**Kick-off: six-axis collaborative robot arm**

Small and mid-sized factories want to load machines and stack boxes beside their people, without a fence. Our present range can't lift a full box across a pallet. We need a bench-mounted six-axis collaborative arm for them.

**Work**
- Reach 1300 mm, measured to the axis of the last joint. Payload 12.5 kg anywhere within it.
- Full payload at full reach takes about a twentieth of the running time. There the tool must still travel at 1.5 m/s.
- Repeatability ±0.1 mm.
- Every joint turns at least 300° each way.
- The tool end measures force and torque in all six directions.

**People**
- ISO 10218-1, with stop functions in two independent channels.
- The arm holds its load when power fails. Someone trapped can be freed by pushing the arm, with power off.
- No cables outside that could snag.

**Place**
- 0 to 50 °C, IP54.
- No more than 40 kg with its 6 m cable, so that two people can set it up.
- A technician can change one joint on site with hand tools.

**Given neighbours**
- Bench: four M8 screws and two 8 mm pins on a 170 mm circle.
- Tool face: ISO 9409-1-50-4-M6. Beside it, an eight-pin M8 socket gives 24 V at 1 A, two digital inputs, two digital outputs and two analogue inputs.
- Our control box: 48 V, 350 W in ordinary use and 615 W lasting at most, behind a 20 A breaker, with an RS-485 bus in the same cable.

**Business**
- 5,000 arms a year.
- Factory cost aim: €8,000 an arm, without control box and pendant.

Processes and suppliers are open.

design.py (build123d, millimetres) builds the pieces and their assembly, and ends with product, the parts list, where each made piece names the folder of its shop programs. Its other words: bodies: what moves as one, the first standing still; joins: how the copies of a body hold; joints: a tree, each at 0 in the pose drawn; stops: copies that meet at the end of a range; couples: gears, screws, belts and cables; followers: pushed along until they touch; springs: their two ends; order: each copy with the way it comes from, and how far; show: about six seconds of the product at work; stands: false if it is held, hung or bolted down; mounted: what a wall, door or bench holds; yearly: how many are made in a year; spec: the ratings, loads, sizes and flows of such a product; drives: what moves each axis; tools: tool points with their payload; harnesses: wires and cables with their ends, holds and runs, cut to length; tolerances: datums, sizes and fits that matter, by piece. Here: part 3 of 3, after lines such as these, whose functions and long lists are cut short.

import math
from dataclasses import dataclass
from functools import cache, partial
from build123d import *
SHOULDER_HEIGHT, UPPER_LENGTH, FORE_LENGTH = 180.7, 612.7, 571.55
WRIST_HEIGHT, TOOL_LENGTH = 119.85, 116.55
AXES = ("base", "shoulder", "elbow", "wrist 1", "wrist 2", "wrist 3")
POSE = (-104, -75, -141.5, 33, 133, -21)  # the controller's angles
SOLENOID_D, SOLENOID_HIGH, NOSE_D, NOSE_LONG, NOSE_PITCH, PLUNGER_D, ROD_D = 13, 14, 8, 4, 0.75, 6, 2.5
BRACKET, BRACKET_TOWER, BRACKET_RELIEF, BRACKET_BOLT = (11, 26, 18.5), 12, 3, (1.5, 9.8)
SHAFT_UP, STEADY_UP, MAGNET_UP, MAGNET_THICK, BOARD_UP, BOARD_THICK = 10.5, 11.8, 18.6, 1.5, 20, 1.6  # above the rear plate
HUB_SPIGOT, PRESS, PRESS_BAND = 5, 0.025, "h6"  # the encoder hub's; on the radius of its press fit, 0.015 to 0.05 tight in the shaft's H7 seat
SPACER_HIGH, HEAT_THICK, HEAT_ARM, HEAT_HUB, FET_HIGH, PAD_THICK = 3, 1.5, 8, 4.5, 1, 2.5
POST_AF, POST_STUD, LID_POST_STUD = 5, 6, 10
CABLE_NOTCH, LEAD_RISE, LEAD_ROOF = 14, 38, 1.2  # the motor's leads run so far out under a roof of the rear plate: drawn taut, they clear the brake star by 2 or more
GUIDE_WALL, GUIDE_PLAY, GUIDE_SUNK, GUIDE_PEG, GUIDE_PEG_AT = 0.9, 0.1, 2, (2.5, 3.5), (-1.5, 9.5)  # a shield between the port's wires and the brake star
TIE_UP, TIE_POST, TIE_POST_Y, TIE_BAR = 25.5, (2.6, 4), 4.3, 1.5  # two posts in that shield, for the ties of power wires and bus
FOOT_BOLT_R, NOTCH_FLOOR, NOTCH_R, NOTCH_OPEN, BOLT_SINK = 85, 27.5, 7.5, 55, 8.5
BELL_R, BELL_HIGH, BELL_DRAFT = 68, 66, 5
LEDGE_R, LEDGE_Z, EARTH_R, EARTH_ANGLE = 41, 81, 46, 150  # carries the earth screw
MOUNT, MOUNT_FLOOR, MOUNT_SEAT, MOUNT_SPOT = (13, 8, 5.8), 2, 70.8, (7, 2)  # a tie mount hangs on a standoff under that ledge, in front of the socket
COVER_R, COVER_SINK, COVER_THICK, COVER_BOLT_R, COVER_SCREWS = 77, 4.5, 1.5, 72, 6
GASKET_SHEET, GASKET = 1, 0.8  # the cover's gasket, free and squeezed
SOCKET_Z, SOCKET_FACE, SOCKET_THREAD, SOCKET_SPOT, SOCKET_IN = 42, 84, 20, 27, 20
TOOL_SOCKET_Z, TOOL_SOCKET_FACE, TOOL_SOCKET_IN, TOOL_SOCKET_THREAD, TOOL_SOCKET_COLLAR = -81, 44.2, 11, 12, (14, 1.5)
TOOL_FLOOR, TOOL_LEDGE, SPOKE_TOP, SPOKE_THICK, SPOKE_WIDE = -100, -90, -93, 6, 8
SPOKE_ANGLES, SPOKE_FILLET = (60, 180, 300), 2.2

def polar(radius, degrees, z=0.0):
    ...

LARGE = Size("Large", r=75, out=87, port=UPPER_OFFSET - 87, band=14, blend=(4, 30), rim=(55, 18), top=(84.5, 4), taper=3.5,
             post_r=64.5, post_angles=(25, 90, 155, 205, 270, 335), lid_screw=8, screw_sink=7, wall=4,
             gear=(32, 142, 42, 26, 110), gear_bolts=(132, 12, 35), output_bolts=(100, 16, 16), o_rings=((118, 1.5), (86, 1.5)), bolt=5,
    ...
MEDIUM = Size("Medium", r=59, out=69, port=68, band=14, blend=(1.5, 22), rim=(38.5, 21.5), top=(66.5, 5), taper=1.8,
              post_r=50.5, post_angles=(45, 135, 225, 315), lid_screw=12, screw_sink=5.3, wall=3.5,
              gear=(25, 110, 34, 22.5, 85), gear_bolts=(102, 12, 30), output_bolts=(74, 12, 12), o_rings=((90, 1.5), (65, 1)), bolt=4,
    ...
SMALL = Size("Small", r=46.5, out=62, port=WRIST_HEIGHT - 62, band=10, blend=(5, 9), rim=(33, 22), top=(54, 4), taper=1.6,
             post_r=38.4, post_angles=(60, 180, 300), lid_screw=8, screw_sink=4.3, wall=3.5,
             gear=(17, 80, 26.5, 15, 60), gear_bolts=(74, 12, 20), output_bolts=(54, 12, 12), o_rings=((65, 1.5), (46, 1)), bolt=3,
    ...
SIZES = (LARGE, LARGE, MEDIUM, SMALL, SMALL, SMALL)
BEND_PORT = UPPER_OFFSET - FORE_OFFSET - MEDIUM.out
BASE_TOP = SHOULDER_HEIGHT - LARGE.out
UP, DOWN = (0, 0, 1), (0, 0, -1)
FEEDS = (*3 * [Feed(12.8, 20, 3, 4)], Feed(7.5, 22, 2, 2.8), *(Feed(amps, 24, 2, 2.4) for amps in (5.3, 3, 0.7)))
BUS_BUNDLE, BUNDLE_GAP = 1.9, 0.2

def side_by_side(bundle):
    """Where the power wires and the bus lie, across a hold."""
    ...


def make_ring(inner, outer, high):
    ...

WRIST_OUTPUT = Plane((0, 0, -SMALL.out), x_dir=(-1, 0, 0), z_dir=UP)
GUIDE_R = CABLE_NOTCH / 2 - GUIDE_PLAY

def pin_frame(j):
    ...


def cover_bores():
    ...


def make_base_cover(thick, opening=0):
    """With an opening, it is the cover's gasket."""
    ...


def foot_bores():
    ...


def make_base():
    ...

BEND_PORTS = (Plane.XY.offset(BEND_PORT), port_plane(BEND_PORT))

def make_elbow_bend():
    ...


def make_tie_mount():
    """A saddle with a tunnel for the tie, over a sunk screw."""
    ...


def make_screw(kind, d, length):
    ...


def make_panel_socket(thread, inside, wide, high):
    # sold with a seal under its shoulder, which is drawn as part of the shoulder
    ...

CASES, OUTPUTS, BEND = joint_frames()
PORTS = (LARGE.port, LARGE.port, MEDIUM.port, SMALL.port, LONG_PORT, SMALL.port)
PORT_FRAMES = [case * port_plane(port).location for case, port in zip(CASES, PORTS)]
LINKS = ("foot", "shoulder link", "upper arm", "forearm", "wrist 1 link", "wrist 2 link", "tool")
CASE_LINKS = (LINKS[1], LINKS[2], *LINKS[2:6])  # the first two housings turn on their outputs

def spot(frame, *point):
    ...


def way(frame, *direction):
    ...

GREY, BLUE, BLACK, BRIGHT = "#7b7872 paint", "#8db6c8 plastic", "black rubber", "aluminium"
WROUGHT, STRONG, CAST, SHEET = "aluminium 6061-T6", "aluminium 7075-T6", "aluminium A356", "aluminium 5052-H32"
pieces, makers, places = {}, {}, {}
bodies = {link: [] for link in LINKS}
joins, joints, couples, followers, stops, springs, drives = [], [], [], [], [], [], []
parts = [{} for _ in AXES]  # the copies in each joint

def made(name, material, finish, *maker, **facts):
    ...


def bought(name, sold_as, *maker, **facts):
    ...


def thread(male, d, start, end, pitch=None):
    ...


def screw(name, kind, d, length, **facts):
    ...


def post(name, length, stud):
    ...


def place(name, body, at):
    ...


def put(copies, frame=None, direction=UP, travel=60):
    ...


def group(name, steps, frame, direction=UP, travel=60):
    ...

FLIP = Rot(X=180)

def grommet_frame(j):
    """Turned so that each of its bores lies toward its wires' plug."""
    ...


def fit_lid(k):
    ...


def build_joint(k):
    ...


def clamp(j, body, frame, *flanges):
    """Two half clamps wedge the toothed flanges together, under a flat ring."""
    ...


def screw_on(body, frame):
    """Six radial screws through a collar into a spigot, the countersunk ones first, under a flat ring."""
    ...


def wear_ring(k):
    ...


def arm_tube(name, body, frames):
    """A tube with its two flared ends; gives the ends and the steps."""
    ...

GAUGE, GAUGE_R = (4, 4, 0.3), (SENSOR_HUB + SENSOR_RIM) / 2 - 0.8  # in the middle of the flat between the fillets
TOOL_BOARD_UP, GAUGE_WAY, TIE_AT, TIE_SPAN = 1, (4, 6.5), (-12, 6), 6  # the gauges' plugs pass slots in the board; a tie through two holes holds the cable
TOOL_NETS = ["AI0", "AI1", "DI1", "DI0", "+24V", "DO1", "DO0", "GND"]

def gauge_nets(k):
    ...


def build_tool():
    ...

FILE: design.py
def fit_tie_mount(floor):
    seat = Pos(0, EARTH_R, MOUNT_SEAT) * FLIP
    mount = bought("Cable tie mount", "screw-down cable tie mount {} x {} x {}, for M3".format(*MOUNT), make_tie_mount, material="nylon PA66", finish="black plastic")
    stack = ((post("Board standoff", BOARD_UP, POST_STUD), 0), (mount, BOARD_UP), (screw("Tie mount screw, thread lock", "ISO7380", 3, 8), BOARD_UP + MOUNT_FLOOR))
    return [put(place(name, LINKS[0], seat * Pos(Z=z)), floor, DOWN) for name, z in stack]


def close_base(floor):
    under = COVER_SINK - GASKET - COVER_THICK
    gasket = place(made("Base gasket", "rubber EPDM", BLACK, make_base_cover, GASKET_SHEET, BELL_R - 1), LINKS[0], Pos(Z=COVER_SINK - GASKET))
    cover = place(made("Base cover", SHEET, BRIGHT, make_base_cover, COVER_THICK), LINKS[0], Pos(Z=under))
    bolt = screw("Base cover screw", "ISO7380", 3, 8)
    return [put(copies, floor, DOWN) for copies in (gasket, cover, [place(bolt, LINKS[0], Pos(*b.at[:2], under) * FLIP) for b in cover_bores()])]


def bolt_down(floor):
    seat = NOTCH_FLOOR - BOLT_SINK  # the screws are drawn down to the bench's face, without the 16 that go into it
    bolt = bought("Foot screw", "socket head cap screw M8 x 35, class 8.8", make_screw, "ISO4762", 8, seat, material="bolt steel 23MnB4", finish="zinc steel",
                  threads=[thread(True, 8, (0, 0, 0), (0, 0, -seat), 1.25)])
    return [{"put": [place(bolt, LINKS[0], Pos(*b.at[:2], seat))], "path": [way(floor, 0, 0, 45), way(floor, *b.at[:2], 0)]} for b in foot_bores()]


def build_robot():
    """Places every copy from the base outward, and gives the order of assembly."""
    floor = Location()
    base = place(made("Base", WROUGHT, BRIGHT, make_base), LINKS[0], floor)
    socket = bought("Base socket", "M23 panel socket with M20 thread and potted leads, 48 V 20 A and bus", make_panel_socket, SOCKET_THREAD, SOCKET_IN, 25, 26, material="brass C360",
                    finish="black plastic", grams=70, threads=[thread(True, SOCKET_THREAD, (0, 0, 0), (0, 0, -SOCKET_IN), 1.5)])
    socket = place(socket, LINKS[0], Pos(0, SOCKET_FACE, SOCKET_Z) * Rot(X=-90))
    built = [build_joint(k) + ([] if SIZES[k].clamped else [wear_ring(k)]) for k in range(6)]
    joint = lambda k, direction: group(f"{AXES[k]} joint", built[k], CASES[k], direction)
    housing, flange = ([c[key] for c in parts] for key in ("housing", "flange"))
    bend = place(made("Elbow bend", CAST, GREY, make_elbow_bend), LINKS[3], BEND)
    bend_in, bend_out = (BEND * plane.location for plane in BEND_PORTS)
    upper, upper_steps = arm_tube("Upper arm", LINKS[2], PORT_FRAMES[1:3])
    fore, fore_steps = arm_tube("Forearm", LINKS[3], (bend_out, PORT_FRAMES[3]))
    stud = Pos(polar(EARTH_R, EARTH_ANGLE, LEDGE_Z))
    washer = place(bought("Earth washer", "serrated lock washer DIN 6798 for M4", make_ring, 2.15, 4, 1, material="stainless steel 304", finish="steel"), LINKS[0], stud)
    earth = place(screw("Earth screw", "ISO7380", 4, 8, finish="zinc steel"), LINKS[0], stud * Pos(Z=1))
    steps = [put(base), put(socket, floor, (0, 1, 0)), put(washer, floor), put(earth, floor), *fit_tie_mount(floor),
             *joint(0, UP), *clamp(LARGE, LINKS[0], Pos(Z=BASE_TOP), base, flange[0]), *close_base(floor), *bolt_down(floor),
             *joint(1, UP), *clamp(LARGE, LINKS[1], PORT_FRAMES[0], housing[0], flange[1]),
             *upper_steps, *clamp(LARGE, LINKS[2], PORT_FRAMES[1], housing[1], upper[0]),
             *joint(2, (-1, 0, 0)), *clamp(MEDIUM, LINKS[2], PORT_FRAMES[2], housing[2], upper[1]),
             put(bend, BEND, DOWN), *clamp(MEDIUM, LINKS[3], bend_in, bend, flange[2]),
             *fore_steps, *clamp(MEDIUM, LINKS[3], bend_out, bend, fore[0])]
    for k in (3, 4, 5):
        steps += joint(k, (-1, 0, 0)) + screw_on(CASE_LINKS[k], PORT_FRAMES[k])
    steps += group("tool", build_tool(), OUTPUTS[5], DOWN) + screw_on(LINKS[6], OUTPUTS[5] * WRIST_OUTPUT.location)
    return steps + [step for k in range(6) for step in fit_lid(k)]


order = build_robot()


# ================================================================ wiring
# Rails: 48 V from the control box through the base socket and on from board to board: 7.3 A in use, 12.8 A lasting at most, 18 A while the shoulder lifts the payload at full speed.
#   The box holds the braking resistor and an electronic 20 A breaker, which protects the wires as far as the elbow. Behind the elbow, time-lag fuses protect the thinner ones:
#   10 A there, for the 7.5 A of three wrists at rated torque and speed and the tool, and 8 A in each wrist, for 5.3 A at most.
# Each joint steps it down to 12 V, 0.2 A (gates), 5 V, 0.3 A (encoders) and 3.3 V, 0.1 A (logic).
# Earth: a lead from the socket to a screw in the base, and a bonding wire across every joint, which each board ties to its housing, or the tool, at one plated post.
#   0 V is earthed in the control box only; on the boards it meets the metal through 1 megohm and 4.7 nF, so no supply current passes a bearing.
# Bus: RS-485, ended with 120 ohm on the tool board. From plug to plug it is a twisted pair with the bonding wire laid in, apart from the power wires.
# Each joint: the motor on J5, two contacts a phase, from three half bridges (LM5109B) limited to 20, 15 or 6 A, which gives the peak torque; the brake solenoid on J6;
#   iC-MU readers under the board, one on the motor's ring and two, opposite each other so that side shift cancels, on the output's ring (19 bits, 0.016 mm at full reach).
# Stop: the control box slows the arm over the bus, then cuts the 48 V. Two processors in each joint listen to the bus and check each other, each with an output reader of its own.
#   On a stop, a silent bus or a mismatch, and in the elbow on a motor current that shows contact, either alone ends the torque and opens its own switch in the solenoid's lead, even while a sinking arm feeds the rail.
# Tool: six strain gauge bridges on J4 to J9 of the tool board (ADS131M06, all read together at 500 Hz), and the M8 socket on J3.
MOTOR_WIRES = {LARGE: ("AWG18 PTFE", 6.4), MEDIUM: ("AWG20 PTFE", 4.4), SMALL: ("AWG24 PTFE", 1)}  # two a phase: their size, and the amps in each that hold the payload at full reach
BRAKE_AMPS = 0.07
BUS_WIRES = (("RS485_A", "white"), ("RS485_B", "black"), ("CHASSIS", "green-yellow"))
LINK_LENGTHS = ((224, 207, 595, 735, 170, 154, 143), (224, 207, 595, 735, 170, 154, 141))  # from hold to hold: the power wires, the bus
TAILS = {"tube": {LARGE: (52, 46), MEDIUM: (52, 32), SMALL: (45, 28)}, "port": {LARGE: (34, 34), MEDIUM: (29, 28), SMALL: (26, 23)},
         "base": (19, 19), "tool": (29, 26)}  # from a hold to the end of the power wires and of the bus
LEADS = {"Large motor": 72, "Medium motor": 80, "Small motor": 70, "Brake": 42, "Tool socket": 21, "Gauge": 25, "Earth": 90}
COIL_LEAD_R = 4
harnesses = []

def link_end(k, side, strand):
    """One end of a link's power wires (strand 0) or bus (1): the end itself, its length and way to the hold, the hold, and the points on its way out of the joint."""
    feed = FEEDS[k if side in ("base", "tool") or (side == "tube") == (k < 2) else k + 1]
    aside, half = side_by_side(feed.bundle)[strand], (feed.bundle, BUS_BUNDLE)[strand] / 2
    if side == "base":
        z = MOUNT_SEAT - BOARD_UP - MOUNT[2] - half
        end = {"on": "Base socket-1", "by": "lead", "at": [2 * aside, SOCKET_FACE - SOCKET_IN, SOCKET_Z], "out": [0, -1, 0], "row": [0, 0, 1], "pitch": 1.5}
        hold = {"tie": "Cable tie mount-1", "at": [aside, EARTH_R, z], "along": [0, -1, 0]}
        return end, [TAILS[side][strand]], hold, [[aside, 12, SOCKET_Z + 8], [aside, 0, SHOULDER_HEIGHT + LARGE.tube_foot]]
    if side == "tool":
        frame, x, top = OUTPUTS[5], TIE_AT[0] - aside, TOOL_LEDGE + TOOL_BOARD_UP + BOARD_THICK
        hold = {"tie": "Tool board-1", "at": spot(frame, x, TIE_AT[1], top + 1.7), "along": way(frame, 0, 1, 0)}
        loop = ((x, -4, top + 3.5), (-5, -7.7, top + 5 + (1 - strand) * 2.5), (aside + 1, -5, top + 8), (aside, 0, SMALL.tube_foot))
        return {"board": "Tool board-1", "ref": f"J{1 + strand}"}, [TAILS[side][strand]], hold, [spot(frame, *p) for p in loop]
    j, frame, c = SIZES[k], CASES[k], parts[k]
    if side == "tube":  # the power contacts are pushed into their housing after threading
        hold = {"by": c["grommet"], "at": spot(frame * grommet_frame(j), 0, aside, HEAT_THICK / 2), "along": way(frame, *UP)}
        return {"board": c["board"], "ref": f"J{3 + strand}", "fitted_in_place": not strand}, [TAILS[side][j][strand]], hold, []
    toward_post, level = 180 + (-1, 1)[strand] * math.degrees(math.asin(TIE_POST_Y / (GUIDE_R - GUIDE_WALL))), j.plate + TIE_UP + TIE_POST[1] / 2
    x, y, _ = Vector(polar(GUIDE_R - GUIDE_WALL - half - 0.3, toward_post)) + (j.notch_x, 0, 0)
    hold = {"tie": c["guide"], "at": spot(frame, x, y, level), "along": way(frame, *UP)}
    if k in (1, 3):  # tied while the port is open, and then drawn through the arm tube
        hold["after"] = c["posts"][0]
    over_guide = [spot(frame, x - 7, y - 1, level + 9)] if j is LARGE and strand else []
    way_out = [(j.notch_x, aside, 8 if j.clamped else 3), (PORTS[k] + j.out + j.tube_foot, aside, 0)] if k in (0, 4, 5) else [(j.notch_x + 4, aside, 4), (PORTS[k] - 2, aside, 1)]
    return {"board": c["board"], "ref": f"J{1 + strand}"}, [TAILS[side][j][strand], *over_guide], hold, [spot(frame, *p) for p in ((x + 1, y, j.plate + 8), *way_out)]


def link_cable(k, strand):
    """Brings the 48 V (strand 0) or the bus (1) from joint k - 1 to joint k."""
    feed = FEEDS[k]
    start, near_tail, near, near_points = link_end(k - 1, "port" if k < 3 else "tube", strand) if k else link_end(0, "base", strand)
    end, far_tail, far, far_points = link_end(k, "tube" if k < 2 else "port" if k < 6 else "tool", strand)
    in_bend = [spot(BEND, x, side_by_side(feed.bundle)[strand], z) for x, z in ((10, 18), (BEND_PORT, 0))] if k == 3 else []
    runs = [["from", *near_tail, "near"], ["near", LINK_LENGTHS[strand][k], *near_points, *in_bend, *far_points[::-1], "far"], ["far", *far_tail, "to"]]
    if strand:
        cores = [(net, f"AWG26 PTFE flex {colour}", 0.05) for net, colour in BUS_WIRES]
        runs = [{"via": run, "cover": "twisted"} for run in runs]
    else:
        poles = (("ONWARD>+48V" if k and SIZES[k - 1].fuse else "+48V", "red"), ("GND", "black"))
        cores = [(net, f"AWG{feed.awg} PTFE flex {colour}", round(feed.amps / feed.count, 2)) for net, colour in poles for _ in range(feed.count)]
        if k in (2, 3):  # through the arm tubes
            runs[1] = {"via": runs[1], "cover": "twisted"}
    harnesses.append({"name": f"{(*AXES, 'tool')[k].capitalize()} {('cable', 'bus')[strand]}", "after": f"@{AXES[min(k, 5)]} joint", "ends": {"from": start, "to": end},
                      "holds": {"near": near, "far": far}, "runs": runs, "wires": [[net, f"from.{n}", f"to.{n}", *wire] for n, (net, *wire) in enumerate(cores, 1)]})


def leads(name, kind, unit, frame, at, out, row, pitch, board, ref, cores, points, after, threaded=False):
    """The leads that a bought unit comes with; threaded ones get their plug afterwards."""
    ends = {"unit": {"on": unit, "by": "lead", "at": spot(frame, *at), "out": way(frame, *out), "row": way(frame, *row), "pitch": pitch},
            "plug": {"board": board, "ref": ref, "fitted_in_place": threaded}}
    harnesses.append({"name": name, "after": after, "ends": ends, "runs": [["unit", LEADS[kind], *(spot(frame, *p) for p in points), "plug"]],
                      "wires": [[net, f"unit.{n}", f"plug.{n}", *wire] for n, (net, *wire) in enumerate(cores, 1)]})
    return harnesses[-1]


def wire_robot():
    for k in range(7):
        link_cable(k, 0)
        link_cable(k, 1)
    for name, j, frame, c in zip(AXES, SIZES, CASES, parts):
        (wire, amps), pitch = MOTOR_WIRES[j], 2 if j.clamped else 1.4
        phases = [(f"PHASE_{phase}", f"{wire} {colour}", amps) for phase, colour in zip("UVW", ("red", "white", "black")) for _ in range(2)]
        notch = frame * Rot(Z=j.lead_angle)
        rise = [(j.rise_r + 1.5, 0, j.plate + 1), (j.rise_r + 1.5, 0, j.board_top + 8)]
        under_star = [] if j.clamped else [(r, 0, (j.sleeve_top + j.plate - LEAD_ROOF) / 2) for r in (j.stator_r - 1, j.rise_r - 2)]
        motor = leads(f"{name.capitalize()} motor leads", f"{j.name} motor", c["stator"], notch, (j.lead_r, 0, j.winding_top), UP if j.clamped else (0.85, 0, 0.5), (0, 1, 0), pitch,
                      c["board"], "J5", phases, under_star + rise, c["posts"][0], threaded=True)
        if j is MEDIUM:  # they come to their plug from its side, and lie flat under the lid
            x, y, _ = j.sockets["motor"]
            motor["runs"][0].insert(-1, spot(frame, x + 2, y - 11, j.board_top + 15))
        if under_star:  # bent by hand to lie on the stator's sleeve, where the rear plate shuts them in
            motor["runs"] = [{"via": motor["runs"][0], "dressed": True}]
        motor["ends"]["unit"]["pins"] = {str(n + 1): spot(notch, j.lead_r + pitch * (n % 2 - 0.5), pitch * (n // 2 - 1), j.winding_top) for n in range(6)}
        coil = [("COIL_48V", "AWG28 silicone red", BRAKE_AMPS), ("BRAKE", "AWG28 silicone blue", BRAKE_AMPS)]
        # drawn at the solenoid's worst angle, with the leads on the side away from their plug
        top, (x, y, _) = (pin_frame(j) * Pos(Z=BRACKET[2] + SOLENOID_HIGH)).position, j.sockets["brake"]
        away = frame * Pos(top) * Rot(Z=math.degrees(math.atan2(top.Y - y, top.X - x)))
        leads(f"{name.capitalize()} brake leads", "Brake", c["solenoid"], away, (COIL_LEAD_R, 0, 0), UP, (0, 1, 0), 1.2, c["board"], "J6", coil, [(-COIL_LEAD_R, 0, 6.5)], c["posts"][0])
    colours = ("white", "brown", "green", "yellow", "grey", "pink", "blue", "red")  # DIN 47100
    leads("Tool socket leads", "Tool socket", "Tool socket-1", OUTPUTS[5], (TOOL_SOCKET_FACE - TOOL_SOCKET_IN, 0, TOOL_SOCKET_Z), (-1, 0, 0), (0, 1, 0), 0.8, "Tool board-1", "J3",
          [(net, f"AWG28 PTFE {colour}", 1 if net in ("+24V", "GND") else 0.1) for net, colour in zip(TOOL_NETS, colours)], [], "Tool socket-1")
    for k in range(6):
        aside, level = (SPOKE_WIDE / 2 + 0.6, SPOKE_TOP - (SPOKE_THICK - GAUGE[1]) / 2) if k % 2 else (0, SPOKE_TOP + GAUGE[2])
        leads(f"Gauge {k + 1} leads", "Gauge", f"Strain gauge-{k + 1}", OUTPUTS[5] * Rot(Z=SPOKE_ANGLES[k // 2]), (GAUGE_R, aside, level), UP, (1, 0, 0), 0.8, "Tool board-1", f"J{4 + k}",
              [(net, f"AWG32 PTFE {colour}", 0.01) for net, colour in zip(gauge_nets(k), ("red", "green", "white", "black"))], [(GAUGE_R, aside, TOOL_LEDGE + 8)], "Tool socket-1")
        harnesses[-1]["ends"]["plug"]["keyed"] = "a numbered sleeve, and the same number on the board"
    ends = {"socket": {"on": "Base socket-1", "by": "lead", "at": [-5, SOCKET_FACE - SOCKET_IN, SOCKET_Z + 6], "out": [0, -1, 0]},
            "stud": {"on": "Earth screw-1", "by": "ring M4", "at": list(polar(EARTH_R, EARTH_ANGLE, LEDGE_Z + 1)), "out": list(polar(-1, EARTH_ANGLE)), "row": list(UP)}}
    harnesses.append({"name": "Earth lead", "after": "Earth screw-1", "ends": ends, "runs": [["socket", LEADS["Earth"], [-14, EARTH_R, SOCKET_Z + 10], "stud"]],
                      "wires": [["PE", "socket.1", "stud.1", "AWG14 PTFE green-yellow"]]})


wire_robot()


def copies(name):
    shape = makers[name]()
    return [at * shape for at in places[name]]


if __name__ == "__main__":
    assembly = Compound(children=[
        *copies("Base"),  # Base
        *copies("Base socket"),  # Base socket
        *copies("Large housing"),  # Large housing
        *copies("Large stator"),  # Large stator
        *copies("Large rotor"),  # Large rotor
        *copies("Large motor shaft"),  # Large motor shaft
        *copies("Large motor seal"),  # Large motor seal
        *copies("Large bearing inner ring"),  # Large bearing inner ring
        *copies("Large bearing outer ring"),  # Large bearing outer ring
        *copies("Large bearing wave washer"),  # Large bearing wave washer
        *copies("Large rear plate"),  # Large rear plate
        *copies("Rear plate screw M4, thread lock"),  # Rear plate screw M4, thread lock
        *copies("Large brake hub"),  # Large brake hub
        *copies("Large brake star"),  # Large brake star
        *copies("Large friction washer"),  # Large friction washer
        *copies("Large clutch lining"),  # Large clutch lining
        *copies("Large clutch disc spring"),  # Large clutch disc spring
        *copies("Large clutch nut"),  # Large clutch nut
        *copies("Large encoder hub"),  # Large encoder hub
        *copies("Motor encoder ring"),  # Motor encoder ring
        *copies("Large flexspline"),  # Large flexspline
        *copies("Large circular spline"),  # Large circular spline
        *copies("Large wave generator"),  # Large wave generator
        *copies("Large housing O-ring"),  # Large housing O-ring
        *copies("Large flange O-ring"),  # Large flange O-ring
        *copies("Large gear screw, thread lock"),  # Large gear screw, thread lock
        *copies("Large cam circlip"),  # Large cam circlip
        *copies("Large output flange"),  # Large output flange
        *copies("Large output seal"),  # Large output seal
        *copies("Large cable tube"),  # Large cable tube
        *copies("Large tube liner"),  # Large tube liner
        *copies("Large output screw, thread lock"),  # Large output screw, thread lock
        *copies("Tube bearing 15 mm inner ring"),  # Tube bearing 15 mm inner ring
        *copies("Tube bearing 15 mm outer ring"),  # Tube bearing 15 mm outer ring
        *copies("Output encoder ring 15 mm"),  # Output encoder ring 15 mm
        *copies("Index pin"),  # Index pin
        *copies("Brake pin spring"),  # Brake pin spring
        *copies("Brake pin"),  # Brake pin
        *copies("Solenoid bracket"),  # Solenoid bracket
        *copies("Solenoid"),  # Solenoid
        *copies("Solenoid plunger"),  # Solenoid plunger
        *copies("Heat block"),  # Heat block
        *copies("Heat block pad"),  # Heat block pad
        *copies("Fitting screw, thread lock"),  # Fitting screw, thread lock
        *copies("Board standoff"),  # Board standoff
        *copies("Large drive board"),  # Large drive board
        *copies("Wide thermal pad"),  # Wide thermal pad
        *copies("Board spacer"),  # Board spacer
        *copies("Large heat plate"),  # Large heat plate
        *copies("Large grommet"),  # Large grommet
        *copies("Cable guide"),  # Cable guide
        *copies("Lid standoff 32 mm"),  # Lid standoff 32 mm
        *copies("Lid standoff 28 mm"),  # Lid standoff 28 mm
        *copies("Lid standoff 24 mm"),  # Lid standoff 24 mm
        *copies("Medium housing"),  # Medium housing
        *copies("Medium stator"),  # Medium stator
        *copies("Medium rotor"),  # Medium rotor
        *copies("Medium motor shaft"),  # Medium motor shaft
        *copies("Medium motor seal"),  # Medium motor seal
        *copies("Medium bearing inner ring"),  # Medium bearing inner ring
        *copies("Medium bearing outer ring"),  # Medium bearing outer ring
        *copies("Medium bearing wave washer"),  # Medium bearing wave washer
        *copies("Medium rear plate"),  # Medium rear plate
        *copies("Medium brake hub"),  # Medium brake hub
        *copies("Medium brake star"),  # Medium brake star
        *copies("Medium friction washer"),  # Medium friction washer
        *copies("Medium clutch lining"),  # Medium clutch lining
        *copies("Medium clutch disc spring"),  # Medium clutch disc spring
        *copies("Medium clutch nut"),  # Medium clutch nut
        *copies("Medium encoder hub"),  # Medium encoder hub
        *copies("Medium flexspline"),  # Medium flexspline
        *copies("Medium circular spline"),  # Medium circular spline
        *copies("Medium wave generator"),  # Medium wave generator
        *copies("Medium housing O-ring"),  # Medium housing O-ring
        *copies("Medium flange O-ring"),  # Medium flange O-ring
        *copies("Medium gear screw, thread lock"),  # Medium gear screw, thread lock
        *copies("Medium cam circlip"),  # Medium cam circlip
        *copies("Medium output flange"),  # Medium output flange
        *copies("Medium output seal"),  # Medium output seal
        *copies("Medium cable tube"),  # Medium cable tube
        *copies("Medium tube liner"),  # Medium tube liner
        *copies("Medium output screw, thread lock"),  # Medium output screw, thread lock
        *copies("Medium drive board"),  # Medium drive board
        *copies("Medium heat plate"),  # Medium heat plate
        *copies("Medium grommet"),  # Medium grommet
        *copies("Lid standoff 18 mm"),  # Lid standoff 18 mm
        *copies("Lid standoff 12 mm"),  # Lid standoff 12 mm
        *copies("Small housing"),  # Small housing
        *copies("Small stator"),  # Small stator
        *copies("Small rotor"),  # Small rotor
        *copies("Small motor shaft"),  # Small motor shaft
        *copies("Small motor seal"),  # Small motor seal
        *copies("Small bearing inner ring"),  # Small bearing inner ring
        *copies("Small bearing outer ring"),  # Small bearing outer ring
        *copies("Small bearing wave washer"),  # Small bearing wave washer
        *copies("Small rear plate"),  # Small rear plate
        *copies("Rear plate screw M3, thread lock"),  # Rear plate screw M3, thread lock
        *copies("Small brake hub"),  # Small brake hub
        *copies("Small brake star"),  # Small brake star
        *copies("Small friction washer"),  # Small friction washer
        *copies("Small clutch lining"),  # Small clutch lining
        *copies("Small clutch disc spring"),  # Small clutch disc spring
        *copies("Small clutch nut"),  # Small clutch nut
        *copies("Small encoder hub"),  # Small encoder hub
        *copies("Small flexspline"),  # Small flexspline
        *copies("Small circular spline"),  # Small circular spline
        *copies("Small wave generator"),  # Small wave generator
        *copies("Small housing O-ring"),  # Small housing O-ring
        *copies("Small flange O-ring"),  # Small flange O-ring
        *copies("Small gear screw, thread lock"),  # Small gear screw, thread lock
        *copies("Small cam circlip"),  # Small cam circlip
        *copies("Small output flange"),  # Small output flange
        *copies("Small output seal"),  # Small output seal
        *copies("Small cable tube"),  # Small cable tube
        *copies("Small tube liner"),  # Small tube liner
        *copies("Small output screw, thread lock"),  # Small output screw, thread lock
        *copies("Tube bearing 12 mm inner ring"),  # Tube bearing 12 mm inner ring
        *copies("Tube bearing 12 mm outer ring"),  # Tube bearing 12 mm outer ring
        *copies("Output encoder ring 12 mm"),  # Output encoder ring 12 mm
        *copies("Small drive board"),  # Small drive board
        *copies("Thermal pad"),  # Thermal pad
        *copies("Small heat plate"),  # Small heat plate
        *copies("Small grommet"),  # Small grommet
        *copies("Lid standoff 13 mm"),  # Lid standoff 13 mm
        *copies("Lid standoff 9 mm"),  # Lid standoff 9 mm
        *copies("Wear ring"),  # Wear ring
        *copies("Wrist 2 housing"),  # Wrist 2 housing
        *copies("Elbow bend"),  # Elbow bend
        *copies("Upper arm tube"),  # Upper arm tube
        *copies("Upper arm shoulder end"),  # Upper arm shoulder end
        *copies("Tube key"),  # Tube key
        *copies("Upper arm elbow end"),  # Upper arm elbow end
        *copies("Forearm tube"),  # Forearm tube
        *copies("Forearm elbow end"),  # Forearm elbow end
        *copies("Forearm wrist end"),  # Forearm wrist end
        *copies("Earth washer"),  # Earth washer
        *copies("Earth screw"),  # Earth screw
        *copies("Cable tie mount"),  # Cable tie mount
        *copies("Tie mount screw, thread lock"),  # Tie mount screw, thread lock
        *copies("Large clamp half"),  # Large clamp half
        *copies("Clamp screw 12.9, thread lock"),  # Clamp screw 12.9, thread lock
        *copies("Large flat ring"),  # Large flat ring
        *copies("Base gasket"),  # Base gasket
        *copies("Base cover"),  # Base cover
        *copies("Base cover screw"),  # Base cover screw
        *copies("Foot screw"),  # Foot screw
        *copies("Medium clamp half"),  # Medium clamp half
        *copies("Medium flat ring"),  # Medium flat ring
        *copies("Countersunk wrist screw, thread lock"),  # Countersunk wrist screw, thread lock
        *copies("Wrist screw, thread lock"),  # Wrist screw, thread lock
        *copies("Small flat ring"),  # Small flat ring
        *copies("Tool flange"),  # Tool flange
        *copies("Force sensor body"),  # Force sensor body
        *copies("Strain gauge"),  # Strain gauge
        *copies("Sensor screw, thread lock"),  # Sensor screw, thread lock
        *copies("Tool board spacer"),  # Tool board spacer
        *copies("Tool board"),  # Tool board
        *copies("Tool board screw"),  # Tool board screw
        *copies("Tool socket"),  # Tool socket
        *copies("Tool socket cap"),  # Tool socket cap
        *copies("Tool O-ring"),  # Tool O-ring
        *copies("Sensor dowel"),  # Sensor dowel
        *copies("Large lid gasket"),  # Large lid gasket
        *copies("Large lid"),  # Large lid
        *copies("Lid sealing washer"),  # Lid sealing washer
        *copies("Lid screw M3x8"),  # Lid screw M3x8
        *copies("Medium lid gasket"),  # Medium lid gasket
        *copies("Medium lid"),  # Medium lid
        *copies("Lid screw M3x12"),  # Lid screw M3x12
        *copies("Small lid gasket"),  # Small lid gasket
        *copies("Small lid"),  # Small lid
    ])


def move_to(*angles, seconds):
    return {"move": {name: angle - drawn for name, angle, drawn in zip(AXES, angles, POSE)}, "seconds": seconds}


product = {
    "name": "Six-axis collaborative robot arm",
    "yearly": 5000,
    "pieces": pieces,
    "bodies": bodies,
    "joins": joins,
    "joints": joints,
    "couples": couples,
    "followers": followers,
    "stops": stops,
    "springs": springs,
    "drives": drives,
    "tools": [{"on": "Tool flange-1", "at": spot(OUTPUTS[5], 0, 0, -TOOL_LENGTH), "payload_kg": 12.5}],
    "tolerances": {f"{j.name} encoder hub": {"features": [{"at": [j.hub_seat / 2 + PRESS, 0, SHAFT_UP - HUB_SPIGOT / 2], "size": PRESS_BAND}]} for j in (LARGE, MEDIUM, SMALL)},
    "harnesses": harnesses,
    "order": order,
    "show": [move_to(-150, -95, -85, -90, 90, -21, seconds=1.5), move_to(-150, -118, -100, -52, 90, -21, seconds=0.8), move_to(-150, -95, -85, -90, 90, -180, seconds=1),
             move_to(-20, -110, -60, -100, 90, 180, seconds=2.2), move_to(-20, -135, -72, -63, 90, 180, seconds=0.8), move_to(*POSE, seconds=1.7)],
    "stands": False,
    "mounted": ["Base-1", *(f"Foot screw-{n}" for n in range(1, 5))],  # the screws go into the bench
    # the mass includes the 6 m cable to the control box, which isn't drawn
    "spec": {"grams": 33500, "celsius": [0, 50], "volts": 48, "watts": 350, "ip": 54, "mates": [["Base-1", "PCD 170"], ["Tool flange-1", "PCD 50"]]},
}
